We build handling frames that carry pressed car-body panels between welding stations. Each frame holds its panel with several pneumatic power clamp grippers, and we need a new gripper complete with its adjustable mount.

1. Volume: 300 a year, to order. Mid-priced: a stopped line costs us more than a gripper.
2. Clamping moment 130 N m with 5 bar at the clamp. Supply may reach 8 bar.
3. With the air lost it must stay shut and hold 380 N m.
4. Payload 5 kg per gripper, moved at up to 1 g in any direction.
5. The jaw opens 135°, and less when set from outside. Each stroke takes 1.2 s at most.
6. Sheet stacks of 1 to 8 mm, with grip adjustable in steps of 60 N or finer. Behind the grip, leave a free window 55 mm wide and 70 mm deep for panel flanges.
7. The clamp can be re-aimed about three axes, in steps of 30° or finer, and returned to a setting without measuring.
8. It stands on our frame's pad: four M8 screws on a 42 mm square. In the usual position, leaning about 55°, the grip point is at least 180 mm out from the pad's centre and 130 mm above it.
9. Mass 7 kg at most. Closed clamp 330 mm long at most, without hoses and cable.
10. Connections: two 8 mm hoses, G1/8 ports, our own valve; 24 V DC through one four-pin A-coded M12 plug, with PNP signals for open and closed. Closed must mean locked.
11. Weld spatter and splashed water; one cycle a minute on two shifts; no greasing on the line.
12. With the air off, one person can free a panel using a hand tool at most.
13. The maker should be a general precision engineering firm with machining, sheet work, heat treatment and assembly, and with suppliers for castings, forgings, mouldings, extrusions, coatings and electronics.

The designer's answer:

**What has to hold without air**

Two moments rule this clamp: 130 N m made by air, and 380 N m held without it. I put the grip line 128.5 mm from the arm's shaft, so the jaws see 130/0.1285 = 1,010 N when clamping and 380/0.1285 = 2,960 N at worst. The payload asks little of the grip. Five kilograms at 2 g is 98 N, and two oily faces at a friction of 0.1 carry 202 N.

A cylinder on a plain lever is the simple answer. A 40 mm bore gives 628 N at 5 bar, so it would need a lever of 130/628 = 0.21 m, and it would let go with the air. An over-centre toggle solves both. With a 24 mm crank and 30 mm links, 6.5° before centre, 628/tan 6.5° puts 5.5 kN in the links. At 23.8 mm from the shaft that is 131 N m before friction. At the end of the stroke the links lean 1.3° past centre, and the load presses the rod end against a steel stop.

Friction decides the bore. I estimate 530 N to lock the rated grip at a friction of 0.1, and 600 N at 0.15. A 32 mm bore gives 402 N and fails. A 50 mm bore gives 982 N but brings a larger, heavier cylinder. I take 40 mm. The return side pulls with 551 N, against an estimated 370 to 460 N to unlock. The margin is thin, so bushes and grease matter.

**Keeping 16 kN out of the piston rod**

At 380 N m the links carry 380/0.0238 = 16 kN, 8 kN each, square to the rod. The rod's bush is 125 mm behind the pin, so a 14 mm rod can't take that sideways. The rod end's pin therefore carries a roller at each end, running in a track. On a 16 mm roller with 7.2 mm of contact, line pressure is about 1,320 MPa at the rated moment and 2,260 MPa when holding. Aluminium would dent, so the tracks are O1 tool steel liners at 60 HRC, pressed into the head. Each roller runs on 34 loose 1 mm needles, with a static rating near 9.6 kN against 8 kN.

The links are 5 mm 42CrMo4 with hardened 100Cr6 bushes. At the rated moment a bush sees 2,730/(10 × 4.4) = 62 MPa. Crank and shaft are one piece of 16MnCr5, case-hardened and ground where it runs in two needle bearings. Its 16 mm squares each pass half the holding moment, at about 190,000/(0.208 × 16³) = 223 MPa.

The head is two halves of 6061-T6, split on the clamp's centre plane so that the linkage can be laid in. At 300 a year I mill them from solid: castings would need tooling and still have every seat machined. The pockets' corners are 3.2 mm or more, for a 6 mm cutter.

**Arm, jaws and frame**

A single-sided arm would twist the shaft at one end only, so the arm is a fork that grips both squares, with bolted vee caps. Its two legs are 10 × 17 mm at the neck. At 2,960 N and a lever of 103.5 mm they see 318 MPa there, and somewhat more beside the lower cap screws' threads, which calls for 42CrMo4. The fork's bridge swings round the nose, so the nose is rounded to a 61 mm radius.

L-shaped jaws leave the window for flanges: 66 mm between the fixed jaw's screw heads and the moving jaw, and 83 mm from the toes up to the mount's screw heads. The jaws are milled from 42CrMo4 and hardened at the tips.

Toggle travel is fixed, so grip depends on the gap. I estimate that frame, arm and linkage give 2.2 mm under the rated grip, after 0.5 mm of play. One 0.1 mm step is then 1,010/22 = 46 N. An adjusting screw in the jaw would be quicker to set, but could drift with vibration. I use slotted leaves of 1, 0.5, 0.2 and 0.1 mm that slide in from the side, with six spare 1 mm leaves kept in a pocket of the back plate.

The clamp sits on a carrier whose 40 × 15 mm beam closes the frame. At 2,960 N and about 104 mm its bending stress is 205 MPa, and every grip works the corner below it. That piece is 7075-T6 with a 2 mm root radius. One M8 and two M6 at the heel hold its foot against prying.

**Re-aiming without measuring**

A ball joint sets any angle but loses it after a knock. I use two identical milled elbows that give three index faces. Each face has a centring ring, an M8 screw and a 6 mm pin. A bracket leg has eight holes at 27° on a 50 mm circle. At the first face the payload and clamp make about 18 N m at 1 g, so 36 N m at 2 g. The pin alone would take 36/0.025 = 1.4 kN, or 51 MPa in shear. The post is a sawn 60 mm extrusion, 200 mm tall, with the four M8 threads in its foot.

**Cylinder, signals and lines**

The tube is drawn, 40 × 45 mm, and clamped by four M6 tie rods between milled caps. A nut in the hollow rod turns on an M6 stud to shorten the stroke. It is reached through plugs, and a set screw locks it at whole turns.

Only the last 0.7 mm of stroke lies past centre, so "closed" is a narrow window. One inductive sensor looks at a collar on the rod end, the other at the rod nut, so both stay right at any opening. Their cover slides on slotted holes until the closed lamp lights within the last 0.3 mm. A small board joins both sensors to the M12 receptacle.

Bearings, needles, seals, sensors, regulators, fasteners and lines are bought. The hoses run to banjo regulators on the caps. The cable lies in a two-turn coil under the cylinder, and all three lines are strapped to the post.

**Building and servicing**

Seals, bearings and liners go into the halves first. The linkage is laid into the near half, packed with 15 g of grease and closed with six M5 screws. Cylinder, sensor cover, arm and moving jaw follow. The mount is built separately and takes the fixed jaw, and the clamp bolts to it from below with four M6. Jaws and leaves change without opening the head.

A spring-loaded button in the nose pushes the rod end back over centre. It has 5.5 mm of travel, and its spring draws it in when the clamp opens.

**Check against the brief**

- 130 N m at 5 bar: not shown yet. Locking takes an estimated 530 to 600 N of the 628 N, so it is to be tested; if friction takes more, the bore must grow. Below 5 bar I don't promise the rated grip.
- 8 bar supply: met by calculation; the tube's 2.5 mm wall sees 0.8 × 20/2.5 = 6.4 MPa, of about 170 MPa at yield, and the regulators are rated for 10 bar.
- 380 N m without air: stresses worked above; to be proved by test. The rollers' needles and the carrier's heel joint have little margin; if either yields, it needs larger needles or screws.
- Payload: met against slip by calculation, 202 N against 98 N. One gripper alone isn't meant to stop a panel turning in its jaws; the others on the frame share that.
- Opening: met, 135° and adjustable. Stroke time: 68.2/70 = 0.97 s, met once the regulators are set.
- Stacks and grip steps: 0.5 to 9 mm and 46 N, by estimate; stiffness to be measured.
- Window: met, 66 × 83 mm, and still 60 × 83 mm with all the spare leaves fitted.
- Re-aiming: met, 27° at most. The second and third axes stop where pieces meet, and the lines must be dressed anew for each setting.
- Pad and grip point: met at a 54° lean, 212 mm out and 151 mm up.
- Mass: estimated at 5.5 kg, perhaps nearer 6.3 kg when weighed; probably under 7 kg, but not shown until the pieces' volumes are added up.
- Length: met, 299 mm over the button and rear regulator.
- Connections: met, with 8 mm push-in regulators in G1/8 ports and one four-pin A-coded M12 for 24 V and both PNP signals. "Closed means locked" depends on careful setting of the cover, and the sensor's hysteresis and drift must stay within the 0.4 mm left past centre; to be tested on each unit.
- Spatter, water and grease life: to be tested. Fatigue of arm and carrier at 960 cycles a day is still to be worked out.
- Hand release: by thumb when empty. Under the rated grip I estimate 340 N at a friction of 0.1, with no pressure on the seals: a tap with a soft mallet; to be tested.
- Price: not costed; quotes must show whether it is mid-priced.
- Maker: met, with machining, sheet work, heat treatment and assembly in house, and extrusion, anodising and sensor board from suppliers.

design.py (build123d, millimetres) builds the pieces and their assembly, and ends with product, the parts list, where each made piece names the folder of its shop programs. Its other words: bodies: what moves as one, the first standing still; joins: how the copies of a body hold; joints: a tree, each at 0 in the pose drawn; after: joints that move first; holds_by: the pair that keeps a setting, or hand, or load; stops: copies that meet at the end of a range; loops: pins that close a linkage; followers: pushed along until they touch; springs: their two ends; cables: drawn only; order: each copy with the way it comes from, and how far; show: about six seconds of the product at work; stands: false if it is held, hung or bolted down; mounted: what a wall, door or bench holds; comes_out: pulls right out; part_of: the larger machine; in_place: wound, tied or threaded where it sits; yearly: how many are made in a year; spec: the ratings, loads, sizes and flows of such a product; drives: what moves each axis; tools: tool points with their payload; tolerances: datums, sizes and fits that matter, by piece. Part 1 of 3:

FILE: design.py
"""Pneumatic power clamp gripper of 40 mm bore, on two index brackets and a post."""

import functools
import itertools
import math
from typing import NamedTuple

from build123d import *


# The clamp's own frame: the shaft is its origin, x runs along the cylinder to the nose,
# y along the shaft to the far side, z from the jaws to the sensor cover.
XP, XM, YP, YM, ZP, ZM = (1, 0, 0), (-1, 0, 0), (0, 1, 0), (0, -1, 0), (0, 0, 1), (0, 0, -1)
SIDES = (-1, 1)  # near, far
PITCH = {2.5: 0.45, 3: 0.5, 4: 0.7, 5: 0.8, 6: 1, 8: 1.25, 10: 1.5}  # ISO 261 coarse
CLEAR = {3: 3.4, 4: 4.5, 5: 5.5, 6: 6.6, 8: 9}  # ISO 273 medium
CAP_HEAD = {2.5: (4.5, 2), 3: (5.5, 2.5), 4: (7, 3), 5: (8.5, 4), 6: (10, 5), 8: (13, 6)}  # ISO 4762: head, key
G18, G18_PITCH, G18_CORE = 9.728, 0.907, 8.8  # ISO 228 G1/8
DOWEL, DOWEL_POSITION = 6, 0.02
LEAD = 0.5  # lead-in at the mouth of a hole
POINT = 140  # carbide drills
PRESS = 0.03  # interference in ground, reamed or bored seats
PRESS_MILLED = 0.05  # interference in a milled seat
RUN = 0.04  # play of running fits
SLIP = 0.06  # play of pilots and sliding seats
ROOT_R = 0.5  # inside corners of hardened pieces

# Post
POST, POST_BORE, POST_CORNER = 60, 40, 3
POST_LENGTH = 200
GROOVE_AT, GROOVE_W, GROOVE_DEPTH = 20, 4, 1.2
POST_FLATS, FLAT_LENGTH, FLAT_ROOT, POST_TOP_R = 48, 63, 2, 8
BOLT_X, BOLT_Z = 15, 15.5
POST_BOLT_HOLE = (13, 30)  # counterbore from the far flat
FOOT_SQUARE = 42  # four M8 into the handling frame
SPACER, SPACER_T = 50, 23
FLANGE_D, FLANGE_T = 60, 13
TAG_W, TAG_H, TAG_T, TAG_X, RIVET_X, RIVET_D = 31, 52, 1, -2.5, -14.5, 2.5
AXIS_A_Z = POST_LENGTH - SPACER / 2
TAG_Z = POST_LENGTH - FLAT_LENGTH - 1 - TAG_H / 2
FLANGE_Y = POST_FLATS / 2 + SPACER_T

# Index brackets and adapter
LEG, LEG_T, LEG_W, LEG_CHAMFER = 44, 16, 65, 15
INDEX_R, INDEX_STEP, INDEX_HOLES = 25, 27, 8
SPOT_D, SPOT_DEPTH = 28, 1
RING_D, RING_BORE, RING_SEAT = 16, 9, 2.5  # centring ring
WASHER_D, WASHER_T = 21, 1.6  # BS 4320 form C, M8
INDEX_PIN, PULL_THREAD = 20, (4, 6)  # ISO 8735 dowel, pressed in and jacked out by an M4 screw
INDEX_HOLE = DOWEL - 0.02
TILT = 2 * INDEX_STEP  # setting of index B
ADAPTER_T, ADAPTER_REACH, ADAPTER_FOOT, ADAPTER_LIP, ADAPTER_BLEND = 16, 38, 84, 1.5, 9
ADAPTER_SCREWS, ADAPTER_DOWELS = 20, 44
SEAT = LEG - LEG_T + SPOT_DEPTH  # from the crossing of a bracket's axes to its washer seats

# Back plate and carrier, from the plate's upper front edge
PLATE_X, PLATE_Z = -117, -28
PLATE_T, PLATE_W, PLATE_H, PLATE_CORNER, PLATE_BEVEL = 15, 86, 108, 5, 4
JAW_ROWS = 32.5
PLATE_POCKET, PAD_POCKET, POCKET_R = (17, 72, 9), (28, 22, 21), 5.2  # lightening pockets: two sizes and the depth
PLATE_POCKET_Z, SPARES_Z = -68, -75  # the far pocket keeps the spare shims, under one screw
BEAM_W, BEAM_TOP, BEAM_UNDER, LIP = 40, 11, -4, 24.5
LIP_PLAY = 0.3  # over plate and adapter: the dowels alone fix the carrier's height
FOOT_T, FOOT_H, FOOT_SCREW_Z, FOOT_DOWEL_Y, FOOT_DOWEL_Z = 16, 29.5, -15, 14, -17.5
FOOT_ROOT = 2  # every grip bends the corner between foot and beam open, so it is rounded
# Two M6 from behind hold the heel, which the grip pries at. With 12 kN in each and 22 kN in the M8, the heel still presses with 69 MPa at the rated grip and 13 MPa at 380 N m.
HEEL_Y, HEEL_Z, HEEL_SINK = 7, -24.5, 5
PAD_W, PAD_L, PAD_BLEND = 51, 38, 4.2
MOUNT_X, MOUNT_L, MOUNT_W = -45.5, 26, 36  # bottom mount: four M6 and two dowels
MOUNT_DOWEL_DEPTH, MOUNT_FLOAT = 6.5, 1  # the far dowel stands in a short slot, so that the split's film doesn't count

# Jaws and shims
JAW_T, JAW_BACK, JAW_TOE, JAW_ROOT, JAW_EDGE, JAW_TOP = 15, 16, 15, 3.2, 1.5, 10
JAW_BOTTOM, GRIP_X, JAW_CHAMFER = -136, -60, 0.5
# Frame, arm and linkage give 2.2 under the rated grip, after 0.5 of play, so the empty gap is shimmed to 2.7 less than the panel stack.
# The shims set it from 7 to -3 in steps of 0.1 (46 N of grip), for stacks of 0.5 to 9: a 1 mm panel takes five spares and gives up a fine shim and the foil.
JAW_GAP = 3  # as set for a stack of 5.7
FIXED_Z, FIXED_STEP, FIXED_PACKER = -80.5, 15, 5
MOVING_Z, MOVING_STEP, MOVING_PACKER = -73.5, 10, 2
FIXED_SHIM, MOVING_SHIM, THIN_SHIM, FINE_SHIM, FOIL_SHIM = 1, 1, 0.5, 0.2, 0.1
MOVING_PACK = [MOVING_PACKER, FINE_SHIM, MOVING_SHIM, FOIL_SHIM, THIN_SHIM, FINE_SHIM, MOVING_SHIM]  # from the arm to the jaw
SPARE_PACK = [FIXED_SHIM] * 2 + [MOVING_SHIM] * 4
JAW_DOWEL, JAW_DOWEL_IN = 28, 12  # with the spares fitted, the dowels still enter a jaw by 8 and the screws hold by 10
FIXED_SEAT = PLATE_X + FIXED_PACKER + FIXED_SHIM
MOVING_SEAT = -sum(MOVING_PACK)

# Head
AXIS_Z = 27  # cylinder axis above the shaft
HEAD_REAR, HEAD_STEP, HEAD_TOP, HEAD_BOTTOM, DECK_END = -102, -27, 63, -3, -8
MOUNT_HALF, NOSE_HALF, BOSS_HALF, BOSS_D = 25, 21, 22, 34
NOSE_X, NOSE_TOP, NOSE_BOTTOM, NOSE_R, NOSE_CHAMFER = 50.5, 55, -23, 61, 13
CHIN_Z, CHIN_REAR, CHIN_NECK, CHIN_RAMP = -19, -14, -20, (3, 10)
HEAD_CORNER = 3.2  # inside corners, for a 6 mm cutter
SIDE_X, SIDE_PITCH, SIDE_DOWEL_X = -56.5, 33, 6  # side mount: four M8 and two dowels
TOOLING_HOLE = (-69, 3.5)
BUTTON_Z, STOP_SCREW_Z, NOSE_HOLE = 25.5, 16, 6
BREATHER_X, BREATHER_Y = 27, 8
HEAD_SCREWS = [(-80.5, 3.5), (-51.5, 44.5), (-2, 46), (26, 45), (42.5, 3), (34, -14.5)]
HEAD_SCREW_SEAT = 15.5
ROOM_HALF, ROOM_REAR, ROOM_FLOOR, ROOM_ROOF, HUB_ROOM = 9, -97.5, 15.5, 39, 16.5
FLAG_WAY_H, FLAG_WAY_DEEP = 13, 11.2  # relief in the walls for the flags
WINDOW_END, ISLAND = -11, (-77, -32, 50)  # sensor window and the island that bridges it
BEARING_BORE, BEARING_D, BEARING_W = 22, 28, 10  # needle bearing HK2210
BEARING_SEAT = BEARING_D - PRESS  # R6, for a drawn cup in light metal
SEAL_SEAT_D, SEAL_SEAT_W, SHAFT_HOLE = 24.5, 2, 22.4  # O-ring 22 x 1.5
THRUST_D, THRUST_T = 30, 1
TRACK_REAR, TRACK_L, TRACK_W, TRACK_DEEP, TRACK_BASE, TRACK_PLAY = -54, 90, 22, 18.7, 1.5, 0.2
PILOT_D, PILOT_L = 26, 4

# Toggle
CRANK, LINK, PIN_X, STROKE = 24, 30, 24.5, 68.2
CRANK_T, CRANK_EYE, HUB_D, HUB_HALF = 7.5, 9, 28, 7.9
LINK_T, LINK_END, LINK_WAIST, LINK_Y = 5, 8.5, 4.5, 3.85  # milled to thickness, with 0.25 of play between crank and wall
PIN_D, BUSH_D, ROLLER_D, ROLLER_W, ROLLER_Y = 10, 12, 16, 8, 9.05
BUSH_CLOSURE = 0.02  # a link's bush is ground so much over size, and closes as it is pressed in
NEEDLES, NEEDLE_D, NEEDLE_L = 34, 1, 7.8  # ISO 3096: a full set in each roller, between the link's bush and the liner's floor
CRANK_PIN_L, ROLLER_PIN_L = 17.6, 34
ROD_END_D, ROD_END_NECK, ROD_END_NOSE, ROD_END_TAIL, ROD_END_FLAT, ROD_END_BEVEL = 17, 12, 9, 44.5, 10, 3
FLAG_D, CLOSED_FLAG, OPEN_FLAG = 21, 4, 7  # collars on rod end and rod nut, which the sensors look at
STUD_D, STUD_L, STUD_IN = 6, 90, 12  # the rod nut runs back on the stud by up to a whole stroke: 135 to 0 degrees of opening
STOP_BACK, STOP_BOTTOM, STOP_TOP, STOP_WEB, STOP_WELL = 47.5, 11, 34, 2, 9.8
BUTTON_D, BUTTON_PLAY, BUTTON_L, BUTTON_HEAD, BUTTON_HEAD_T = 5, 0.1, 24.5, 8.5, 2
CLIP_GROOVE, CLIP_T, CLIP_SPARE = 4, 0.7, 0.5  # DIN 6799 4; it carries the spring only
STOP_WASHER_T = 1.6  # DIN 7980 M5
WIPER_T, WIPER_BORE = 0.5, 4.7
SPRING_D, SPRING_WIRE, SPRING_COILS, SPRING_FREE = 8.2, 0.5, 4.5, 18
STOP_X = PIN_X + ROD_END_NOSE
TAIL_X = PIN_X - ROD_END_TAIL
BUTTON_TRAVEL = STOP_X + BUTTON_L - BUTTON_HEAD_T - NOSE_X
CLIP_X = STOP_X + STOP_WEB + BUTTON_TRAVEL + CLIP_SPARE
SPRING_L = STOP_BACK - WIPER_T - CLIP_X - CLIP_T


def crank_angle(pin_x):
    """The crank's angle above x when the roller pin stands at pin_x."""
    reach = math.hypot(pin_x, AXIS_Z)
    return math.degrees(math.atan2(AXIS_Z, pin_x) - math.acos((CRANK**2 + reach**2 - LINK**2) / (2 * CRANK * reach)))


def polar(radius, angle):
    return radius * math.cos(math.radians(angle)), radius * math.sin(math.radians(angle))


CRANK_CLOSED = crank_angle(PIN_X)  # the links then lean 1.3 degrees past centre
OPENING = crank_angle(PIN_X - STROKE) - CRANK_CLOSED  # 135 degrees
DEAD_CENTRE = math.degrees(math.asin((AXIS_Z - LINK) / CRANK)) - CRANK_CLOSED
TRACK_Z = AXIS_Z - TRACK_PLAY / 2  # the rollers bear on the upper flanges
CRANK_X, CRANK_Z = polar(CRANK, CRANK_CLOSED)

# Arm
SQUARE, ARM_HALF, ARM_LEG = 16, 32.5, 10
HUB_X, HUB_Z, HUB_BEVEL = 22, 21, 7
NECK_X, NECK_TOP, NECK_BOTTOM = (2, 19), -25, -63.5
FORK_BOTTOM, FORK_ROOT, SHOULDER_Z, SHOULDER_R, SHOULDER_ROOT = -63.5, 4.5, -79, 12, 4.5
TONGUE_X, TONGUE_END = 21, -115
CAP_GAP, CAP_SEAT, CAP_BOSS, CAP_BOSS_HALF, CAP_SCREW_Z, CAP_BEVEL = 0.5, 14.5, 22, 9.5, 15, 1.2
VEE = SQUARE / math.sqrt(2)
LEG_Y = ARM_HALF - ARM_LEG / 2

# Cylinder
BORE, TUBE_D, TUBE_L = 40, 45, 90  # pneumatic cylinder tube: its bore stays as precision-drawn, H11 and Ra 0.4, and is hard anodised
CAP_T, CAP_W, CAP_H, TIE_SQUARE = 15, 50, 58, 38  # tie rods as ISO 15552, size 40
SPIGOT_D, SPIGOT_L, SPIGOT_GROOVE_D, SPIGOT_GROOVE_W, SPIGOT_LAND = 39.9, 4, 37.6, 2, 1
ROD_D, ROD_HOLE, ROD_BORE = 14, 14.5, 6.5
NUT_THREAD, NUT_PITCH, NUT_SHANK, LOCK_SCREW = 10, 1, 12, 6
NUT_FLATS, ROD_FLATS, ROD_FLAT_L = 18, 12, 5  # for spanners; the rod's stay out of bush and seal
LOCK_PLUG, LOCK_PLUG_PITCH, LOCK_PLUG_L = 8, 1, 8  # DIN 906: it shuts the way to the lock screw
GLAND_D, ROD_BUSH_IN, ROD_BUSH_L, ROD_SEAL_L = 20, 3, 10, 5
PISTON_D, PISTON_L, PISTON_RECESS = 39.6, 11.5, 3
PISTON_GROOVE, BAND_GROOVE = (31, 1.4, 3.5), (37, 6.2, 4)  # root, place and width
ROD_RING_SEAT = (10, 1.2)  # O-ring 6 x 1.5
BUFFER_D, BUFFER_BORE, BUFFER_T, BUFFER_SEAT = 23, 12, 4, 3
PORT_DEPTH, AIRWAY, AIRWAY_Z, TIE_SINK = 7, 4, 15, 10.5
PLUG_L, PLUG_HEAD, PLUG_HEAD_T = 6, 14, 4
REAR_SWIVEL = 22  # the rear regulator's outlet, toward the far side
FRONT_CAP_X = HEAD_REAR - CAP_T
REAR_CAP_X = FRONT_CAP_X - TUBE_L
PISTON_REAR = REAR_CAP_X + SPIGOT_L - BUFFER_SEAT + BUFFER_T + STROKE
ROD_L = TAIL_X - OPEN_FLAG - (PISTON_REAR + PISTON_L - PISTON_RECESS)
LOCK_X = TAIL_X - OPEN_FLAG / 2

# Sensor cover
COVER_W, COVER_T, GASKET_T, GASKET_SQUEEZE = 45, 4, 0.5, 0.1
COVER_SCREWS = [(-47, -13.5), (-93, 13.5), (-18, 13.5)]
SENSOR_L, SENSOR_W, SENSOR_H, SENSOR_GAP, SENSOR_SCREW, POST_SIDE = 6.5, 6.5, 19, 1, 11, 8.5
# Closed must mean locked, and only the last 0.7 of the stroke lies past centre. The cover slides on its slotted holes, with both sensors:
# it is set from outside so that the red lamp lights in the last 0.3, as read at the release button, and then screwed tight.
OPEN_PAST, CLOSED_PAST = 2.7, 0.3  # at its end of the stroke a flag's leading edge stands so far past its sensor's middle
COVER_BACK, COVER_FORWARD = 0.5, 2  # the cover's travel: forward for a sensor that trips before it is half covered
BOARD_X, BOARD_L, BOARD_W, BOARD_T, BOARD_DROP = -46.5, 38, 16, 1.6, 7.5
BOARD_SCREWS, BOARD_BOSS = [BOARD_X + 9 * s for s in SIDES], 6
LAMPS, LAMP_D = [(BOARD_X + 4 * k, -4.5) for k in (-1, 0, 1)], 2
LEAD_X, LEAD_Y, LEAD_HOLE = -71.5, -3.7, 6
SENSOR_PLUG_YS, PLUG_IN, PLUG_PITCH = (3.9, 0), 3.3, 1  # JST SH, side entry: all three sockets face out of the board's ends
BLOCK_X, BLOCK_L, BLOCK_Y, BLOCK_H = -72.5, 19, (-21, 16), 21.5
SOCKET_Y, SOCKET_Z, SOCKET_THREAD = -13.5, 14, 10
BLOCK_SCREWS, BLOCK_ROOM, BLOCK_ROOM_X = [(BLOCK_X, -16.5), (BLOCK_X, 11.5)], (10, 17, 18), -69.5
COVER_Z = HEAD_TOP + GASKET_T - GASKET_SQUEEZE
SENSOR_X = (TAIL_X - OPEN_FLAG - STROKE + OPEN_PAST, TAIL_X + CLOSED_FLAG - CLOSED_PAST)  # open, closed: right at every setting of the opening
SENSOR_Z = AXIS_Z + FLAG_D / 2 + SENSOR_GAP

# Lines
HOSE_D, CABLE_D, WIRE_D = 8, 5.5, 0.8
OUTLET_Z, OUTLET_L = 11.5, 26  # banjo regulator
TIE_W, TIE_T, TIE_BITE, LABEL_L, LABEL_W, LABEL_T = 2.5, 1, 0.4, 28, 7, 3
COIL_Z, COIL_STEP, COIL_TIE_X, COIL_FAR = -6.5, 6, -180, 23
STRAP_TOP, STRAP_W, STRAP_T = 83, 25, 3


class Holes(NamedTuple):
    """Like holes: their mouths, the way in, the finished diameter and its depth."""

    spots: list
    way: tuple
    d: float
    depth: float
    kind: str = "drill"  # drill, flat (bottomed), ream or tap
    through: bool = False
    sink: tuple = None  # counterbore: diameter, depth
    lead: float = LEAD
    pitch: float = None

    @property
    def thread_pitch(self):
        return self.pitch or PITCH[self.d]

    @property
    def core(self):
        """The drill."""
        if self.kind == "tap":
            return G18_CORE if self.d == G18 else round(self.d - self.thread_pitch + 0.001, 1)
        return round(self.d - 0.2, 1) if self.kind == "ream" else self.d

    @property
    def drilled(self):
        """How deep the drill's full diameter goes."""
        if self.through or self.kind in ("drill", "flat"):
            return self.depth
        return self.depth + (1 if self.kind == "ream" else round(2 * self.thread_pitch, 1))


def cut_holes(table):
    """Cuts each set of holes into the part that is being built."""
    for h in table:
        mouth = (h.sink[0] if h.sink else h.d) / 2
        rim = [(0, 0.3), (mouth + h.lead + 0.3 * bool(h.lead), 0.3), (mouth, -h.lead)]
        if h.sink:
            rim += [(mouth, -h.sink[1]), (h.d / 2, -h.sink[1])]
        if h.through:
            rim += [(h.d / 2, -h.depth - 0.3), (0, -h.depth - 0.3)]
        else:
            point = 0 if h.kind == "flat" else h.core / 2 / math.tan(math.radians(POINT / 2))
            rim += [(h.d / 2, -h.depth)] + [(h.core / 2, -h.depth), (h.core / 2, -h.drilled)] * (h.core < h.d) + [(0, -h.drilled - point)]
        tool = Solid.revolve(Face(Wire.make_polygon([(r, 0, z) for r, z in rim])), 360, Axis.Z)
        with Locations(*[Plane(spot, z_dir=-Vector(h.way)) for spot in h.spots]):
            add(tool, mode=Mode.SUBTRACT)


def outline(corners, plane=Plane.XY):
    """A sketch through corners (a, b) or (a, b, radius)."""
    with BuildSketch(plane) as sketch:
        with BuildLine():
            Polyline(*[c[:2] for c in corners], close=True)
        make_face()
        for a, b, radius in (c for c in corners if len(c) == 3):
            fillet(sketch.vertices().sort_by_distance((a, b, 0))[0], radius)
    return sketch.sketch


def both_sides(half):
    """The corners of an outline that is symmetric about its second axis."""
    return half + [(-c[0], *c[1:]) for c in reversed(half)]


def turned(profile):
    """A piece turned about z from its (radius, z) profile."""
    with BuildPart() as piece:
        revolve(outline(profile, Plane.XZ), Axis.Z)
    return piece.part


def sleeve(bore, d, length, edge=0.3):
    """The profile of a ring with its four edges chamfered."""
    a, b = bore / 2, d / 2
    return [(a, edge), (a + edge, 0), (b - edge, 0), (b, edge), (b, length - edge), (b - edge, length), (a + edge, length), (a, length - edge)]


# ---------------------------------------------------------------- post

POST_BOLTS = [(-BOLT_X, BOLT_Z), (BOLT_X, -BOLT_Z)]
POST_DOWELS = [(BOLT_X, BOLT_Z), (-BOLT_X, -BOLT_Z)]
POST_HOLES = [
    Holes([(x, POST_FLATS / 2, AXIS_A_Z + z) for x, z in POST_BOLTS], YM, CLEAR[8], POST_FLATS, through=True, sink=POST_BOLT_HOLE),
    Holes([(RIVET_X, -POST / 2, TAG_Z)], YP, RIVET_D, 7, lead=0.3),
    Holes([(x, POST_FLATS / 2, AXIS_A_Z + z) for x, z in POST_DOWELS], YM, DOWEL, 6, "ream"),
    Holes([(a * FOOT_SQUARE / 2, b * FOOT_SQUARE / 2, 0) for a in SIDES for b in SIDES], ZP, 8, 16, "tap"),
]


def post_section():
    """The extrusion: a square with two grooves in each face, round a plain bore."""
    with BuildSketch() as section:
        RectangleRounded(POST, POST, POST_CORNER)
        radius = (GROOVE_W**2 / 4 + GROOVE_DEPTH**2) / (2 * GROOVE_DEPTH)
        with PolarLocations(POST / 2 + radius - GROOVE_DEPTH, 4), Locations((0, -GROOVE_AT), (0, GROOVE_AT)):
            Circle(radius, mode=Mode.SUBTRACT)
        Circle(POST_BORE / 2, mode=Mode.SUBTRACT)
    return section.sketch


def make_post():
    step = POST_LENGTH - FLAT_LENGTH
    with BuildPart() as post:
        extrude(post_section(), POST_LENGTH)
        for side in SIDES:
            flat = [(side * POST_FLATS / 2, step, FLAT_ROOT), (side * POST, step), (side * POST, POST_LENGTH + 1), (side * POST_FLATS / 2, POST_LENGTH + 1)]
            extrude(outline(flat, Plane.YZ), POST, both=True, mode=Mode.SUBTRACT)
        extrude(outline(both_sides([(POST / 2, -1), (POST / 2, POST_LENGTH, POST_TOP_R)]), Plane.XZ), POST, both=True, mode=Mode.INTERSECT)
        cut_holes(POST_HOLES)
    return post.part


def identity_outline():
    with BuildSketch() as sketch:
        RectangleRounded(TAG_W, TAG_H, 1)
        with Locations((RIVET_X - TAG_X, 0)):
            Circle(RIVET_D / 2 + 0.1, mode=Mode.SUBTRACT)
    return sketch.sketch


def make_identity_plate():
    with BuildPart() as plate:
        extrude(identity_outline(), TAG_T)
    return plate.part


# Spacer and flange lie with z along axis A, y up the post.
# The post's bolts end in the spacer; the flange sits on the dowels, and the index bolt goes through it into the spacer
SPACER_HOLES = [
    Holes([(0, 0, SPACER_T)] + [(-x, z, SPACER_T) for x, z in POST_BOLTS], ZM, 8, SPACER_T, "tap", True),
    Holes([(-x, z, SPACER_T) for x, z in POST_DOWELS], ZM, DOWEL, SPACER_T, "ream", True),
]


def make_spacer():
    with BuildPart() as spacer:
        with BuildSketch():
            Rectangle(SPACER, SPACER)
        extrude(amount=SPACER_T)
        chamfer(spacer.edges().filter_by(Axis.Z), 1)
        cut_holes(SPACER_HOLES)
    return spacer.part


INDEX_CROSS = [polar(INDEX_R, 90 * k) for k in range(4)]
FLANGE_PROFILE = [(0, 0), (FLANGE_D / 2 - 0.6, 0), (FLANGE_D / 2, 0.6), (FLANGE_D / 2, FLANGE_T - 0.6), (FLANGE_D / 2 - 0.6, FLANGE_T), (0, FLANGE_T)]
FLANGE_HOLES = [
    Holes([(0, 0, FLANGE_T)], ZM, CLEAR[8], FLANGE_T, through=True, sink=(RING_D, RING_SEAT)),
    Holes([(x, y, FLANGE_T) for x, y in INDEX_CROSS], ZM, DOWEL, FLANGE_T, "ream", True),
    Holes([(-x, z, 0) for x, z in POST_DOWELS], ZP, DOWEL, 8, "ream"),
]


def make_flange():
    with BuildPart() as flange:
        revolve(outline(FLANGE_PROFILE, Plane.XZ), Axis.Z)
        cut_holes(FLANGE_HOLES)
    return flange.part


# ---------------------------------------------------------------- index brackets

# A bracket's two axes cross at its origin: one leg faces -x, the other +z.
INDEX_RING = [polar(INDEX_R, 90 - k * INDEX_STEP) for k in range(INDEX_HOLES)]
BRACKET_HOLES = [
    Holes([(0, 0, LEG)], ZM, CLEAR[8], LEG_T, through=True, sink=(RING_D, RING_SEAT)),
    Holes([(a, b, LEG) for a, b in INDEX_RING], ZM, INDEX_HOLE, LEG_T + 0.5, "ream", True),
    Holes([(-LEG, 0, 0)], XP, CLEAR[8], LEG_T, through=True, sink=(RING_D, RING_SEAT)),
    Holes([(-LEG, -b, -a) for a, b in INDEX_RING], XP, INDEX_HOLE, LEG_T + 0.5, "ream", True),
]


@functools.cache
def make_index_bracket():
    end, inner = LEG_W / 2, LEG - LEG_T
    with BuildPart() as bracket:
        elbow = [(end, LEG), (LEG_CHAMFER - LEG, LEG), (-LEG, LEG - LEG_CHAMFER), (-LEG, -end), (-inner, -end), (-inner, inner, inner), (end, inner)]
        extrude(outline(elbow, Plane.XZ), end, both=True)
        for face in (Plane.XY, Plane((0, 0, 0), ZM, XM)):
            with BuildSketch(face):
                Rectangle(LEG_W, 2 * LEG_W, align=(Align.MIN, Align.CENTER))
                Circle(end, mode=Mode.SUBTRACT)
            extrude(amount=LEG, mode=Mode.SUBTRACT)
            with BuildSketch(face):
                Circle(SPOT_D / 2)
            extrude(amount=SEAT, mode=Mode.SUBTRACT)
        cut_holes(BRACKET_HOLES)
    return bracket.part


RING_PROFILE = sleeve(RING_BORE, RING_D - SLIP, 2 * RING_SEAT - 0.2, 0.4)


def make_centring_ring():
    return turned(RING_PROFILE)


ADAPTER_HOLES = [
    Holes([(0, 0, 0)], ZP, 8, ADAPTER_T, "tap", True, (RING_D, RING_SEAT)),
    Holes([(x, y, 0) for x, y in INDEX_CROSS], ZP, DOWEL, INDEX_PIN / 2 + 0.5, "ream"),
    Holes([(ADAPTER_REACH, s * ADAPTER_SCREWS / 2, ADAPTER_T / 2) for s in SIDES], XM, 6, 13, "tap"),
    Holes([(ADAPTER_REACH, s * ADAPTER_DOWELS / 2, ADAPTER_T / 2) for s in SIDES], XM, DOWEL, 8.5, "ream"),
]


def make_adapter():
    back = ADAPTER_REACH - ADAPTER_LIP
    half = [(ADAPTER_REACH, ADAPTER_FOOT / 2), (back, ADAPTER_FOOT / 2), (back, LEG_W / 2, ADAPTER_BLEND), (0, LEG_W / 2)]
    with BuildPart() as adapter:
        with BuildSketch():
            add(outline(half + [(c[0], -c[1], *c[2:]) for c in reversed(half)]))
            Circle(LEG_W / 2)
        extrude(amount=ADAPTER_T)
        cut_holes(ADAPTER_HOLES)
    return adapter.part


# ---------------------------------------------------------------- back plate, carrier, jaws

FIXED_HOLES = [FIXED_Z - k * FIXED_STEP for k in range(4)]  # screw, dowel, screw, dowel
MOVING_HOLES = [MOVING_Z - k * MOVING_STEP for k in range(4)]
POCKET_FLOOR = PLATE_POCKET[2] - PLATE_T
PLATE_HOLES = [
    Holes([(0, s * ADAPTER_SCREWS / 2, -ADAPTER_T / 2) for s in SIDES], XM, CLEAR[6], PLATE_T, through=True, sink=(11, 6.5), lead=0.3),
    Holes([(0, 0, FOOT_SCREW_Z)] + [(0, k * JAW_ROWS, z - PLATE_Z) for k in (-1, 0, 1) for z in FIXED_HOLES[::2]], XM, 8, PLATE_T, "tap", True, lead=0.3),
    Holes([(0, s * FOOT_DOWEL_Y, FOOT_DOWEL_Z) for s in SIDES] + [(0, k * JAW_ROWS, z - PLATE_Z) for k in (-1, 0, 1) for z in FIXED_HOLES[1::2]], XM, DOWEL, PLATE_T, "ream", True),
    Holes([(0, JAW_ROWS / 2, SPARES_Z)], XM, 6, -POCKET_FLOOR, "tap", True, lead=0.3),
    Holes([(-PLATE_T, s * ADAPTER_DOWELS / 2, -ADAPTER_T / 2) for s in SIDES], XP, DOWEL, 8.5, "ream"),
    Holes([(0, s * HEEL_Y, HEEL_Z) for s in SIDES], XM, CLEAR[6], PLATE_T - HEEL_SINK, through=True, lead=0.3),
    Holes([(-PLATE_T, s * HEEL_Y, HEEL_Z) for s in SIDES], XP, 11, HEEL_SINK, "flat", lead=0.3),
]


def make_back_plate():
    with BuildPart() as plate:
        with BuildSketch(Plane.YZ) as face:
            Rectangle(PLATE_W, PLATE_H, align=(Align.CENTER, Align.MAX))
            chamfer(face.vertices().group_by(Axis.Y)[0], PLATE_CORNER)
        extrude(amount=-PLATE_T)
        chamfer(plate.edges().filter_by(Axis.Y).group_by(Axis.Z)[-1].sort_by(Axis.X)[-1], PLATE_BEVEL)
        with BuildSketch(Plane.YZ.offset(-PLATE_T)):
            with Locations(*[(s * JAW_ROWS / 2, PLATE_POCKET_Z) for s in SIDES]):
                RectangleRounded(*PLATE_POCKET[:2], POCKET_R)
        extrude(amount=PLATE_POCKET[2], mode=Mode.SUBTRACT)
        cut_holes(PLATE_HOLES)
    return plate.part


MOUNT_SCREWS = [(MOUNT_X + a * MOUNT_L / 2, b * MOUNT_W / 2) for b in SIDES for a in SIDES]
MOUNT_DOWELS = [(MOUNT_X, b * MOUNT_W / 2) for b in SIDES]
PAD_END, PAD_TOP = HEAD_STEP - PLATE_X, HEAD_BOTTOM - PLATE_Z
CARRIER_HOLES = [
    Holes([(x - PLATE_X, y, PAD_TOP) for x, y in MOUNT_SCREWS], ZM, CLEAR[6], PAD_TOP - BEAM_UNDER, through=True),
    Holes([(x - PLATE_X, y, PAD_TOP) for x, y in MOUNT_DOWELS], ZM, DOWEL, PAD_TOP - BEAM_UNDER, "ream", True),
    Holes([(0, 0, FOOT_SCREW_Z)], XP, CLEAR[8], FOOT_T, through=True),
    Holes([(0, s * FOOT_DOWEL_Y, FOOT_DOWEL_Z) for s in SIDES], XP, DOWEL, FOOT_T, "ream", True),
    Holes([(0, s * HEEL_Y, HEEL_Z) for s in SIDES], XP, 6, 11.5, "tap", lead=0.3),
]


def make_carrier():
    pad = PAD_END - PAD_L
    side = [(-LIP, BEAM_TOP), (-LIP, LIP_PLAY), (0, LIP_PLAY), (0, -FOOT_H), (FOOT_T, -FOOT_H), (FOOT_T, BEAM_UNDER, FOOT_ROOT), (PAD_END, BEAM_UNDER), (PAD_END, PAD_TOP), (pad, PAD_TOP), (pad, BEAM_TOP)]
    half = [(-LIP, BEAM_W / 2), (pad, BEAM_W / 2, PAD_BLEND), (pad, PAD_W / 2), (PAD_END, PAD_W / 2)]
    with BuildPart() as carrier:
        extrude(outline(side, Plane.XZ), PAD_W, both=True)
        extrude(outline(half + [(c[0], -c[1], *c[2:]) for c in reversed(half)]), 2 * FOOT_H, both=True, mode=Mode.INTERSECT)
        with BuildSketch(Plane.XY.offset(PAD_TOP)):
            with Locations((PAD_END - PAD_L / 2, 0)):
                RectangleRounded(*PAD_POCKET[:2], POCKET_R)
        extrude(amount=-PAD_POCKET[2], mode=Mode.SUBTRACT)
        cut_holes(CARRIER_HOLES)
    return carrier.part


# A jaw stands on its seat at its first screw, with x toward its tip.
FIXED_REACH, FIXED_DROP = GRIP_X - JAW_GAP / 2 - FIXED_SEAT, FIXED_Z - JAW_BOTTOM
MOVING_REACH, MOVING_DROP = MOVING_SEAT - GRIP_X - JAW_GAP / 2, MOVING_Z - JAW_BOTTOM
FIXED_JAW_HOLES = [
    Holes([(0, 0, 0), (0, 0, -2 * FIXED_STEP)], XP, CLEAR[8], JAW_BACK, through=True),
    Holes([(0, 0, -FIXED_STEP)], XP, DOWEL, JAW_BACK, "ream", True),
    Holes([(0, 0, -3 * FIXED_STEP)], XP, DOWEL, JAW_DOWEL_IN + 2, "ream"),
]
MOVING_JAW_HOLES = [
    Holes([(0, 0, 0), (0, 0, -2 * MOVING_STEP)], XP, 6, JAW_BACK, "tap", True),
    Holes([(0, 0, -MOVING_STEP), (0, 0, -3 * MOVING_STEP)], XP, DOWEL, JAW_BACK, "ream", True),
]


def jaw(reach, drop, top_corner, holes):
    toe = JAW_TOE - drop
    corners = [(0, JAW_TOP, JAW_EDGE), (0, -drop, JAW_EDGE), (reach, -drop, JAW_EDGE), (reach, toe, JAW_EDGE), (JAW_BACK, toe, JAW_ROOT), (JAW_BACK, JAW_TOP, top_corner)]
    with BuildPart() as piece:
        extrude(outline(corners, Plane.XZ), JAW_T / 2, both=True)
        chamfer(piece.faces().filter_by(Axis.Y).edges(), JAW_CHAMFER)
        cut_holes(holes)
    return piece.part


def make_fixed_jaw():
    return jaw(FIXED_REACH, FIXED_DROP, JAW_EDGE, FIXED_JAW_HOLES)


def make_moving_jaw():
    return jaw(MOVING_REACH, MOVING_DROP, JAW_ROOT, MOVING_JAW_HOLES)


def comb(length, step, slot):
    """A slotted shim, which slides in from the side over two screws and two dowels."""
    with BuildSketch() as sketch:
        with Locations((0, JAW_TOP - length / 2)):
            RectangleRounded(JAW_T, length, 0.5)
        with Locations(*[(-JAW_T / 2, -k * step) for k in range(4)]):
            SlotCenterToCenter(JAW_T, slot, mode=Mode.SUBTRACT)
    return sketch.sketch


FIXED_COMB = (JAW_TOP + FIXED_DROP, FIXED_STEP, 8.6)
MOVING_COMB = (JAW_TOP + MOVING_Z - TONGUE_END, MOVING_STEP, 6.6)


def flat(sketch, thickness):
    with BuildPart() as piece:
        extrude(sketch, thickness)
    return piece.part


def make_fixed_packer():
    return flat(comb(*FIXED_COMB), FIXED_PACKER)


def make_fixed_shim():
    return flat(comb(*FIXED_COMB), FIXED_SHIM)


def make_moving_packer():
    return flat(comb(*MOVING_COMB), MOVING_PACKER)


def make_moving_shim():
    return flat(comb(*MOVING_COMB), MOVING_SHIM)


def make_thin_shim():
    return flat(comb(*MOVING_COMB), THIN_SHIM)


def make_fine_shim():
    return flat(comb(*MOVING_COMB), FINE_SHIM)


def make_foil_shim():
    return flat(comb(*MOVING_COMB), FOIL_SHIM)


# ---------------------------------------------------------------- head

SIDE_SCREWS = [(SIDE_X + a * SIDE_PITCH / 2, AXIS_Z + b * SIDE_PITCH / 2) for a in SIDES for b in SIDES]
SIDE_DOWELS = [(SIDE_X - b * SIDE_DOWEL_X, AXIS_Z + b * SIDE_PITCH / 2) for b in SIDES]
TIE_RODS = [(a * TIE_SQUARE / 2, b * TIE_SQUARE / 2) for a in SIDES for b in SIDES]


def head_holes(side):
    inward, outward = (0, -side, 0), (0, side, 0)
    table = [
        Holes([(x, 0, z) for x, z in SIDE_DOWELS], outward, DOWEL, MOUNT_HALF, "ream", True),
        Holes([(x, side * MOUNT_HALF, z) for x, z in SIDE_SCREWS], inward, 8, 10, "tap", lead=0.3),
        Holes([(HEAD_REAR, y, AXIS_Z + z) for y, z in TIE_RODS if y * side > 0], XP, 6, 12, "tap"),
        Holes([(x, y, HEAD_BOTTOM) for x, y in MOUNT_SCREWS if y * side > 0], ZP, 6, 12.6, "tap", lead=0.3),
        Holes([(x, y, HEAD_TOP) for x, y in COVER_SCREWS if y * side > 0], ZM, 5, 9, "tap"),
    ]
    if side < 0:
        return table + [
            Holes([(*MOUNT_DOWELS[0], HEAD_BOTTOM)], ZP, DOWEL, MOUNT_DOWEL_DEPTH, "ream"),
            Holes([(x, 0, z) for x, z in HEAD_SCREWS], outward, 5, 11, "tap"),
            Holes([(TOOLING_HOLE[0], -MOUNT_HALF, TOOLING_HOLE[1])], inward, 5.5, 10, lead=0.3),
        ]
    for half, zone in ((MOUNT_HALF, HEAD_SCREWS[:2]), (NOSE_HALF, HEAD_SCREWS[2:])):
        table += [Holes([(x, half, z) for x, z in zone], inward, CLEAR[5], half, through=True, sink=(9.5, half - HEAD_SCREW_SEAT), lead=0.3)]
    return table + [
        Holes([(LOCK_X - STROKE, MOUNT_HALF, AXIS_Z)], inward, LOCK_PLUG, MOUNT_HALF - FLAG_WAY_DEEP, "tap", True, lead=0.3, pitch=LOCK_PLUG_PITCH),
        Holes([(BREATHER_X, BREATHER_Y, NOSE_BOTTOM)], ZP, 6, 7, "tap", lead=0.3),
        Holes([(BREATHER_X, BREATHER_Y, NOSE_BOTTOM)], ZP, 4, 11.5, lead=0),
    ]


def head_outline():
    nose = [(HEAD_REAR, HEAD_BOTTOM), (CHIN_NECK, HEAD_BOTTOM, POCKET_R), (CHIN_REAR, CHIN_Z, HEAD_CORNER), (CHIN_RAMP[0], CHIN_Z, 2 * HEAD_CORNER), (CHIN_RAMP[1], NOSE_BOTTOM),
            (NOSE_X - NOSE_CHAMFER, NOSE_BOTTOM), (NOSE_X, NOSE_BOTTOM + NOSE_CHAMFER), (NOSE_X, NOSE_TOP), (DECK_END, NOSE_TOP), (DECK_END, HEAD_TOP), (HEAD_REAR, HEAD_TOP)]
    with BuildSketch() as swing:  # what the fork's bridge sweeps
        Rectangle(NOSE_R, NOSE_R, align=Align.MIN)
        Circle(NOSE_R, mode=Mode.SUBTRACT)
    with BuildSketch(Plane.XZ) as sketch:
        add(outline(nose))
        add(swing.sketch, mode=Mode.SUBTRACT)
    return sketch.sketch


def head_room():
    """The room for rod end, links, crank, stop and sensors."""
    r, (left, right, top) = HEAD_CORNER, ISLAND
    floor = [(ROOM_REAR, ROOM_FLOOR, r), (-27, ROOM_FLOOR, r), (-13, -8.5), (2, -15.3), (STOP_X + 1, -13, CRANK_EYE + 1), (STOP_X + 1, STOP_BOTTOM), (STOP_BACK, STOP_BOTTOM, r)]
    roof = [(STOP_BACK, STOP_TOP, r), (TRACK_REAR + TRACK_L, STOP_TOP), (TRACK_REAR + TRACK_L, ROOM_ROOF, r), (WINDOW_END, ROOM_ROOF, r), (WINDOW_END, HEAD_TOP + 1), (ROOM_REAR, HEAD_TOP + 1)]
    with BuildSketch(Plane.XZ) as sketch:
        add(outline(floor + roof))
        Circle(HUB_ROOM)
        add(outline([(left, ROOM_ROOF, r), (right, ROOM_ROOF, r), (right, top, r), (left, top, r)]), mode=Mode.SUBTRACT)
    return sketch.sketch


def head_half(side):
    out = (0, side, 0)
    with BuildPart() as half:
        extrude(head_outline(), MOUNT_HALF, dir=out)
        with BuildSketch(Plane.XZ.offset(-side * NOSE_HALF)):
            with Locations((HEAD_STEP, 0)):
                Rectangle(2 * NOSE_R, 4 * NOSE_R, align=(Align.MIN, Align.CENTER))
        extrude(amount=MOUNT_HALF, dir=out, mode=Mode.SUBTRACT)
        with BuildSketch(Plane.XZ):  # boss round the shaft seal
            Circle(BOSS_D / 2)
        extrude(amount=BOSS_HALF, dir=out)
        extrude(head_room(), ROOM_HALF, dir=out, mode=Mode.SUBTRACT)
        with BuildSketch(Plane.XZ):  # seat of the track liner
            with Locations((TRACK_REAR + TRACK_L / 2, TRACK_Z)):
                RectangleRounded(TRACK_L, TRACK_W, HEAD_CORNER)
        extrude(amount=TRACK_DEEP, dir=out, mode=Mode.SUBTRACT)
        with BuildSketch(Plane.XZ):  # way for the flags
            with Locations((HEAD_REAR, AXIS_Z)):
                Rectangle(TRACK_REAR - HEAD_REAR + HEAD_CORNER, FLAG_WAY_H, align=(Align.MIN, Align.CENTER))
        extrude(amount=FLAG_WAY_DEEP, dir=out, mode=Mode.SUBTRACT)
        shoulder = ROOM_HALF + BEARING_W  # seats of the needle bearing and the O-ring
        seats = [(0, 0), (BEARING_SEAT / 2 + 0.4, 0), (BEARING_SEAT / 2 + 0.4, ROOM_HALF), (BEARING_SEAT / 2, ROOM_HALF + 0.4), (BEARING_SEAT / 2, shoulder), (SEAL_SEAT_D / 2, shoulder),
                 (SEAL_SEAT_D / 2, shoulder + SEAL_SEAT_W), (SHAFT_HOLE / 2, shoulder + SEAL_SEAT_W), (SHAFT_HOLE / 2, MOUNT_HALF), (0, MOUNT_HALF)]
        revolve(outline([(r, side * y) for r, y in seats]), Axis.Y, mode=Mode.SUBTRACT)
        with BuildSketch(Plane.YZ.offset(HEAD_REAR)):  # seat of the front cap's pilot
            with Locations((0, AXIS_Z)):
                Circle(PILOT_D / 2)
        extrude(amount=ROOM_REAR - HEAD_REAR + HEAD_CORNER, mode=Mode.SUBTRACT)
        with BuildSketch(Plane.YZ.offset(NOSE_X)):
            with Locations((0, BUTTON_Z), (0, STOP_SCREW_Z)):
                Circle(NOSE_HOLE / 2)
        extrude(amount=STOP_BACK - NOSE_X - 1, mode=Mode.SUBTRACT)
        cut_holes(head_holes(side))
        if side > 0:
            for width, depth, taper in ((DOWEL, MOUNT_DOWEL_DEPTH, 0), (DOWEL + 2 * LEAD, LEAD, 45)):  # the far dowel's slot and its lead-in
                with BuildSketch(Plane.XY.offset(HEAD_BOTTOM)):
                    with Locations(MOUNT_DOWELS[1]):
                        SlotCenterToCenter(MOUNT_FLOAT, width, rotation=90)
                extrude(amount=depth, taper=taper, mode=Mode.SUBTRACT)
    return half.part


def make_near_head_half():
    return head_half(-1)


def make_far_head_half():
    return head_half(1)


def make_track_liner():
    """A hardened channel for one roller, with its back on z = 0."""
    with BuildPart() as liner:
        with BuildSketch():
            RectangleRounded(TRACK_L, TRACK_W + PRESS_MILLED, HEAD_CORNER + 0.3)
        extrude(amount=TRACK_DEEP - ROOM_HALF - 0.1)
        chamfer(liner.edges().group_by(Axis.Z)[0], 0.4)
        flank = (ROLLER_D + TRACK_PLAY) / 2
        extrude(outline(both_sides([(flank, TRACK_BASE, ROOT_R), (flank, TRACK_DEEP)]), Plane.YZ), TRACK_L, both=True, mode=Mode.SUBTRACT)
    return liner.part


def thrust_outline():
    with BuildSketch() as sketch:
        Circle(THRUST_D / 2)
        Circle(BEARING_BORE / 2 + 0.3, mode=Mode.SUBTRACT)
    return sketch.sketch


def make_thrust_washer():
    return flat(thrust_outline(), THRUST_T)


# ---------------------------------------------------------------- toggle

JOURNAL_D, JOURNAL_END = BEARING_BORE - 0.03, BOSS_HALF
SQUARE_CORNERS = JOURNAL_D - 2 * LEAD
SHAFT_HOLES = [Holes([(0, s * ARM_HALF, 0)], (0, -s, 0), 2, 4, lead=0.8) for s in SIDES]  # centre holes


def make_crank_shaft():
    lean = math.degrees(math.acos((HUB_D / 2 - CRANK_EYE) / CRANK))
    flanks = [(polar(HUB_D / 2, CRANK_CLOSED + s * lean), polar(CRANK_EYE, CRANK_CLOSED + s * lean)) for s in SIDES]
    web = [flanks[0][0], *[(CRANK_X + x, CRANK_Z + z) for _, (x, z) in flanks], flanks[1][0]]
    with BuildPart() as shaft:
        with BuildSketch(Plane.XZ):  # crank
            add(outline(web))
            Circle(HUB_D / 2)
            with Locations((CRANK_X, CRANK_Z)):
                Circle(CRANK_EYE)
                Circle(PIN_D / 2, mode=Mode.SUBTRACT)
        extrude(amount=HUB_HALF, both=True)
        for side in SIDES:
            beside = [(HUB_D / 2, side * CRANK_T / 2, ROOT_R), (2 * CRANK, side * CRANK_T / 2), (2 * CRANK, side * ARM_HALF), (HUB_D / 2, side * ARM_HALF)]
            revolve(outline(beside), Axis.Y, mode=Mode.SUBTRACT)
        half = [(JOURNAL_D / 2 + 1, HUB_HALF), (JOURNAL_D / 2, HUB_HALF, ROOT_R), (JOURNAL_D / 2, JOURNAL_END - LEAD), (SQUARE_CORNERS / 2, JOURNAL_END), (SQUARE_CORNERS / 2, ARM_HALF), (0, ARM_HALF)]
        revolve(outline(half + [(c[0], -c[1], *c[2:]) for c in reversed(half)]), Axis.Y)
        for side, turn in itertools.product(SIDES, range(45, 360, 90)):
            beside = [(SQUARE / 2, side * JOURNAL_END, ROOT_R), (SQUARE, side * JOURNAL_END), (SQUARE, side * (ARM_HALF + 1)), (SQUARE / 2, side * (ARM_HALF + 1))]
            extrude(outline(beside, Plane.XY.rotated((0, turn, 0))), SQUARE, both=True, mode=Mode.SUBTRACT)
        cut_holes(SHAFT_HOLES)
    return shaft.part


def link_outline():
    """Two eyes and a waist, which passes the thrust washer."""
    scoop = ((LINK / 2) ** 2 + LINK_WAIST**2 - LINK_END**2) / (2 * (LINK_END - LINK_WAIST))
    touch = Vector(LINK / 2, LINK_WAIST + scoop).normalized() * LINK_END
    with BuildSketch() as sketch:
        with BuildLine():
            ThreePointArc(touch, (LINK / 2, LINK_WAIST), (LINK - touch.X, touch.Y))
            ThreePointArc((LINK - touch.X, touch.Y), (LINK + LINK_END, 0), (LINK - touch.X, -touch.Y))
            ThreePointArc((LINK - touch.X, -touch.Y), (LINK / 2, -LINK_WAIST), (touch.X, -touch.Y))
            ThreePointArc((touch.X, -touch.Y), (-LINK_END, 0), touch)
        make_face()
    return sketch.sketch


LINK_HOLES = [Holes([(0, 0, LINK_T), (LINK, 0, LINK_T)], ZM, BUSH_D, LINK_T, "ream", True, lead=0.3)]


@functools.cache
def make_link():
    with BuildPart() as link:
        extrude(link_outline(), LINK_T)
        cut_holes(LINK_HOLES)
    return link.part


LINK_BUSH_PROFILE = sleeve(PIN_D + BUSH_CLOSURE, BUSH_D + PRESS, LINK_T)


def make_link_bush():
    """Hardened and ground; it rocks on its pin in grease."""
    return turned(LINK_BUSH_PROFILE)


ROLLER_BORE = PIN_D + 2 * NEEDLE_D
ROLLER_PROFILE = sleeve(ROLLER_BORE, ROLLER_D, ROLLER_W, 0.4)


def make_roller():
    return turned(ROLLER_PROFILE)


def pin_profile(length):
    """Pressed in at its middle, with a journal at each end."""
    seat, journal = (PIN_D + PRESS) / 2, (PIN_D - RUN) / 2
    half = [(seat, CRANK_T / 2), (journal, CRANK_T / 2), (journal, length / 2 - 0.5), (journal - 0.5, length / 2), (0, length / 2)]
    return [(r, -z) for r, z in reversed(half)] + half


def make_crank_pin():
    return turned(pin_profile(CRANK_PIN_L))


def make_roller_pin():
    return turned(pin_profile(ROLLER_PIN_L))


# The rod end lies along z with its pin at the origin; x is the clamp's up
ROD_END_PROFILE = [(0, -ROD_END_TAIL), (FLAG_D / 2 - 0.3, -ROD_END_TAIL), (FLAG_D / 2, 0.3 - ROD_END_TAIL), (FLAG_D / 2, CLOSED_FLAG - ROD_END_TAIL), (ROD_END_D / 2, CLOSED_FLAG - ROD_END_TAIL),
                   (ROD_END_D / 2, ROD_END_NOSE - ROD_END_BEVEL), (ROD_END_D / 2 - ROD_END_BEVEL, ROD_END_NOSE), (0, ROD_END_NOSE)]
ROD_END_WAIST = (ROD_END_NECK, CLOSED_FLAG - ROD_END_TAIL, ROD_END_TAIL - CLOSED_FLAG - ROD_END_FLAT - 2)

ROD_END_HOLES = [
    Holes([(0, 0, -ROD_END_TAIL)], ZP, STUD_D, STUD_IN + 1.5, "tap", lead=0.3),
    Holes([(0, CRANK_T / 2, 0)], YM, PIN_D, CRANK_T, "ream", True, lead=0.3),
]


def groove(root, start, width):
    """Cuts a groove round z into the part that is being built."""
    revolve(outline([(root / 2, start), (root, start), (root, start + width), (root / 2, start + width)], Plane.XZ), Axis.Z, mode=Mode.SUBTRACT)


def two_flats(across, start, length):
    """Cuts two flats that face along y into the part that is being built."""
    with BuildSketch(Plane.XY.offset(start)) as sides:
        with GridLocations(0, across + FLAG_D, 1, 2):
            Rectangle(2 * FLAG_D, FLAG_D)
    extrude(sides.sketch, length, mode=Mode.SUBTRACT)


def make_rod_end():
    with BuildPart() as end:
        revolve(outline(ROD_END_PROFILE, Plane.XZ), Axis.Z)
        groove(*ROD_END_WAIST)
        two_flats(CRANK_T, -ROD_END_FLAT, ROD_END_FLAT + ROD_END_NOSE)
        cut_holes(ROD_END_HOLES)
    return end.part


# The rod nut's flange stands on z = 0, and its shank goes down into the piston rod
NUT_PROFILE = [(0, -NUT_SHANK), (NUT_THREAD / 2 - 0.7, -NUT_SHANK), (NUT_THREAD / 2, 0.7 - NUT_SHANK), (NUT_THREAD / 2, 0), (FLAG_D / 2 - 0.3, 0), (FLAG_D / 2, 0.3),
               (FLAG_D / 2, OPEN_FLAG - 0.3), (FLAG_D / 2 - 0.3, OPEN_FLAG), (0, OPEN_FLAG)]
NUT_RELIEF = (8.6, -2, 2)
NUT_HOLES = [
    Holes([(0, 0, OPEN_FLAG)], ZM, STUD_D, OPEN_FLAG + NUT_SHANK, "tap", True, lead=0.3),
    Holes([(0, -NUT_FLATS / 2, OPEN_FLAG / 2)], YP, 4, (NUT_FLATS - STUD_D) / 2 + 0.5, "tap", True, lead=0.2),  # in the far flat: the sensor sees solid steel
]


def make_rod_nut():
    with BuildPart() as nut:
        revolve(outline(NUT_PROFILE, Plane.XZ), Axis.Z)
        groove(*NUT_RELIEF)
        two_flats(NUT_FLATS, 0, OPEN_FLAG)
        cut_holes(NUT_HOLES)
    return nut.part


STOP_L = STOP_BACK - STOP_X
STOP_HOLES = [
    Holes([(STOP_L, 0, 0)], XM, BUTTON_D, STOP_L, "ream", True, (STOP_WELL, STOP_L - STOP_WEB), 0.3),
    Holes([(STOP_L, 0, STOP_SCREW_Z - BUTTON_Z)], XM, 5, 7.5, "tap", lead=0.3),
]


def make_hard_stop():
    """It ends the closing stroke and guides the release button."""
    low, high = STOP_BOTTOM - BUTTON_Z + 0.05, STOP_TOP - BUTTON_Z - 0.05
    with BuildPart() as stop:
        extrude(outline([(0, low, 0.5), (STOP_L, low, HEAD_CORNER + 0.3), (STOP_L, high, HEAD_CORNER + 0.3), (0, high, 0.5)], Plane.XZ), ROOM_HALF - 0.05, both=True)
        cut_holes(STOP_HOLES)
    return stop.part


BUTTON_STEM, BUTTON_NECK, BUTTON_GROOVE = (BUTTON_D - BUTTON_PLAY) / 2, BUTTON_L - BUTTON_HEAD_T, (CLIP_GROOVE, CLIP_X - STOP_X, CLIP_T + 0.05)
BUTTON_PROFILE = [(0, 0), (BUTTON_STEM - 0.4, 0), (BUTTON_STEM, 0.4), (BUTTON_STEM, BUTTON_NECK), (BUTTON_HEAD / 2, BUTTON_NECK),
                  (BUTTON_HEAD / 2, BUTTON_L - 0.8), (BUTTON_HEAD / 2 - 0.8, BUTTON_L), (0, BUTTON_L)]


def make_release_button():
    with BuildPart() as button:
        revolve(outline(BUTTON_PROFILE, Plane.XZ), Axis.Z)
        groove(*BUTTON_GROOVE)
    return button.part


def make_button_wiper():
    """The spring holds it over the hole in the nose, against spatter and water."""
    with BuildPart() as wiper:
        with BuildSketch():
            Circle(STOP_WELL / 2 - 0.2)
            Circle(WIPER_BORE / 2, mode=Mode.SUBTRACT)
        extrude(amount=WIPER_T)
    return wiper.part


def make_button_spring():
    return turned([(SPRING_D / 2 - SPRING_WIRE, 0), (SPRING_D / 2, 0), (SPRING_D / 2, SPRING_L), (SPRING_D / 2 - SPRING_WIRE, SPRING_L)])


# ---------------------------------------------------------------- arm

CAP_SCREWS = [(s * LEG_Y, t * CAP_SCREW_Z) for s in SIDES for t in SIDES]
ARM_HOLES = [
    Holes([(0, y, z) for y, z in CAP_SCREWS], XP, 5, 12, "tap", lead=0.3),
    Holes([(0, 0, z) for z in MOVING_HOLES[::2]], XP, CLEAR[6], TONGUE_X, through=True),
    Holes([(0, 0, z) for z in MOVING_HOLES[1::2]], XP, DOWEL, TONGUE_X, "ream", True),
]


def make_arm():
    back, front = NECK_X
    side = [(0, HUB_Z), (0, VEE), (VEE, 0), (0, -VEE), (0, NECK_TOP + back), (back, NECK_TOP), (back, NECK_BOTTOM), (0, NECK_BOTTOM - back), (0, TONGUE_END), (TONGUE_X, TONGUE_END),
            (TONGUE_X, NECK_BOTTOM - TONGUE_X + front), (front, NECK_BOTTOM), (front, NECK_TOP), (HUB_X, NECK_TOP + HUB_X - front), (HUB_X, HUB_Z - HUB_BEVEL), (HUB_X - HUB_BEVEL, HUB_Z)]
    inner = ARM_HALF - ARM_LEG
    fork = both_sides([(inner, FORK_BOTTOM, FORK_ROOT), (inner, HUB_Z), (ARM_HALF, HUB_Z), (ARM_HALF, SHOULDER_Z, SHOULDER_R), (JAW_T / 2, SHOULDER_Z, SHOULDER_ROOT), (JAW_T / 2, TONGUE_END)])
    with BuildPart() as arm:
        extrude(outline(fork, Plane.YZ), HUB_X, dir=XP)
        extrude(outline(side, Plane.XZ), POST, both=True, mode=Mode.INTERSECT)
        cut_holes(ARM_HOLES)
    return arm.part


ARM_CAP_HOLES = [Holes([(-CAP_GAP, 0, t * CAP_SCREW_Z) for t in SIDES], XM, CLEAR[5], CAP_SEAT - CAP_GAP, through=True, lead=0.3)]


@functools.cache
def make_arm_cap():
    half = [(-CAP_GAP, VEE - CAP_GAP), (-CAP_GAP, HUB_Z), (CAP_BEVEL - CAP_SEAT, HUB_Z), (-CAP_SEAT, HUB_Z - CAP_BEVEL), (-CAP_SEAT, CAP_BOSS_HALF), (-CAP_BOSS, CAP_BOSS_HALF)]
    with BuildPart() as cap:
        extrude(outline([(-VEE, 0)] + half + [(x, -z) for x, z in reversed(half)], Plane.XZ), ARM_LEG / 2, both=True)
        cut_holes(ARM_CAP_HOLES)
    return cap.part


# ---------------------------------------------------------------- cylinder

# A cap lies with its inner face on z = 0 and its spigot toward +z; x is the clamp's up.
SPIGOT_PROFILE = [(0, 0), (SPIGOT_D / 2, 0), (SPIGOT_D / 2, SPIGOT_L - 0.5), (SPIGOT_D / 2 - 0.5, SPIGOT_L), (0, SPIGOT_L)]
PILOT_R, PILOT_END = (PILOT_D - SLIP) / 2, -CAP_T - PILOT_L
PILOT_PROFILE = [(0, PILOT_END), (PILOT_R - LEAD, PILOT_END), (PILOT_R, PILOT_END + LEAD), (PILOT_R, -CAP_T), (0, -CAP_T)]
PORT = Holes([(CAP_H / 2, 0, -CAP_T / 2)], XM, G18, PORT_DEPTH, "tap", lead=0.3, pitch=G18_PITCH)
AIRWAYS = [  # from the port to the spigot's face, outside gland and buffer
    PORT,
    Holes(PORT.spots, XM, AIRWAY, CAP_H / 2 - AIRWAY_Z + AIRWAY / 2, lead=0),
    Holes([(AIRWAY_Z, 0, SPIGOT_L)], ZM, AIRWAY, SPIGOT_L + CAP_T / 2, lead=0.3),
]
FRONT_CAP_HOLES = [
    Holes([(b, a, -CAP_T) for a, b in TIE_RODS], ZP, CLEAR[6], CAP_T, through=True, lead=0.3),
    Holes([(0, 0, PILOT_END)], ZP, GLAND_D, ROD_BUSH_IN + ROD_BUSH_L + ROD_SEAL_L, "flat"),
    Holes([(0, 0, SPIGOT_L)], ZM, ROD_HOLE, CAP_T + SPIGOT_L + PILOT_L, through=True),
    *AIRWAYS,
]
REAR_CAP_HOLES = [
    Holes([(b, a, -CAP_T) for a, b in TIE_RODS], ZP, CLEAR[6], CAP_T, through=True, sink=(10.3, TIE_SINK), lead=0),
    Holes([(0, 0, SPIGOT_L)], ZM, BUFFER_D, BUFFER_SEAT, "flat"),
    Holes([(0, 0, SPIGOT_L)], ZM, 11, SPIGOT_L + 4.5, "flat", lead=0),
    Holes([(0, 0, -CAP_T)], ZP, G18, CAP_T - 4.5, "tap", True, (PLUG_HEAD + 1, PLUG_HEAD_T), 0.3, G18_PITCH),  # way in for the key that sets the opening
    *AIRWAYS,
]


def cylinder_cap(pilot, holes):
    with BuildPart() as cap:
        with BuildSketch():
            Rectangle(CAP_H, CAP_W)
        extrude(amount=-CAP_T)
        revolve(outline(SPIGOT_PROFILE, Plane.XZ), Axis.Z)
        groove(SPIGOT_GROOVE_D, SPIGOT_LAND, SPIGOT_GROOVE_W)
        if pilot:
            revolve(outline(PILOT_PROFILE, Plane.XZ), Axis.Z)
        cut_holes(holes)
    return cap.part


def make_front_cap():
    return cylinder_cap(True, FRONT_CAP_HOLES)


def make_rear_cap():
    return cylinder_cap(False, REAR_CAP_HOLES)


TUBE_LEAD = (0.5, 1)  # lead-in for the seals
TUBE_PROFILE = [(BORE / 2 + TUBE_LEAD[0], 0), (TUBE_D / 2, 0), (TUBE_D / 2, TUBE_L), (BORE / 2 + TUBE_LEAD[0], TUBE_L), (BORE / 2, TUBE_L - TUBE_LEAD[1]), (BORE / 2, TUBE_LEAD[1])]


def make_cylinder_tube():
    return turned(TUBE_PROFILE)
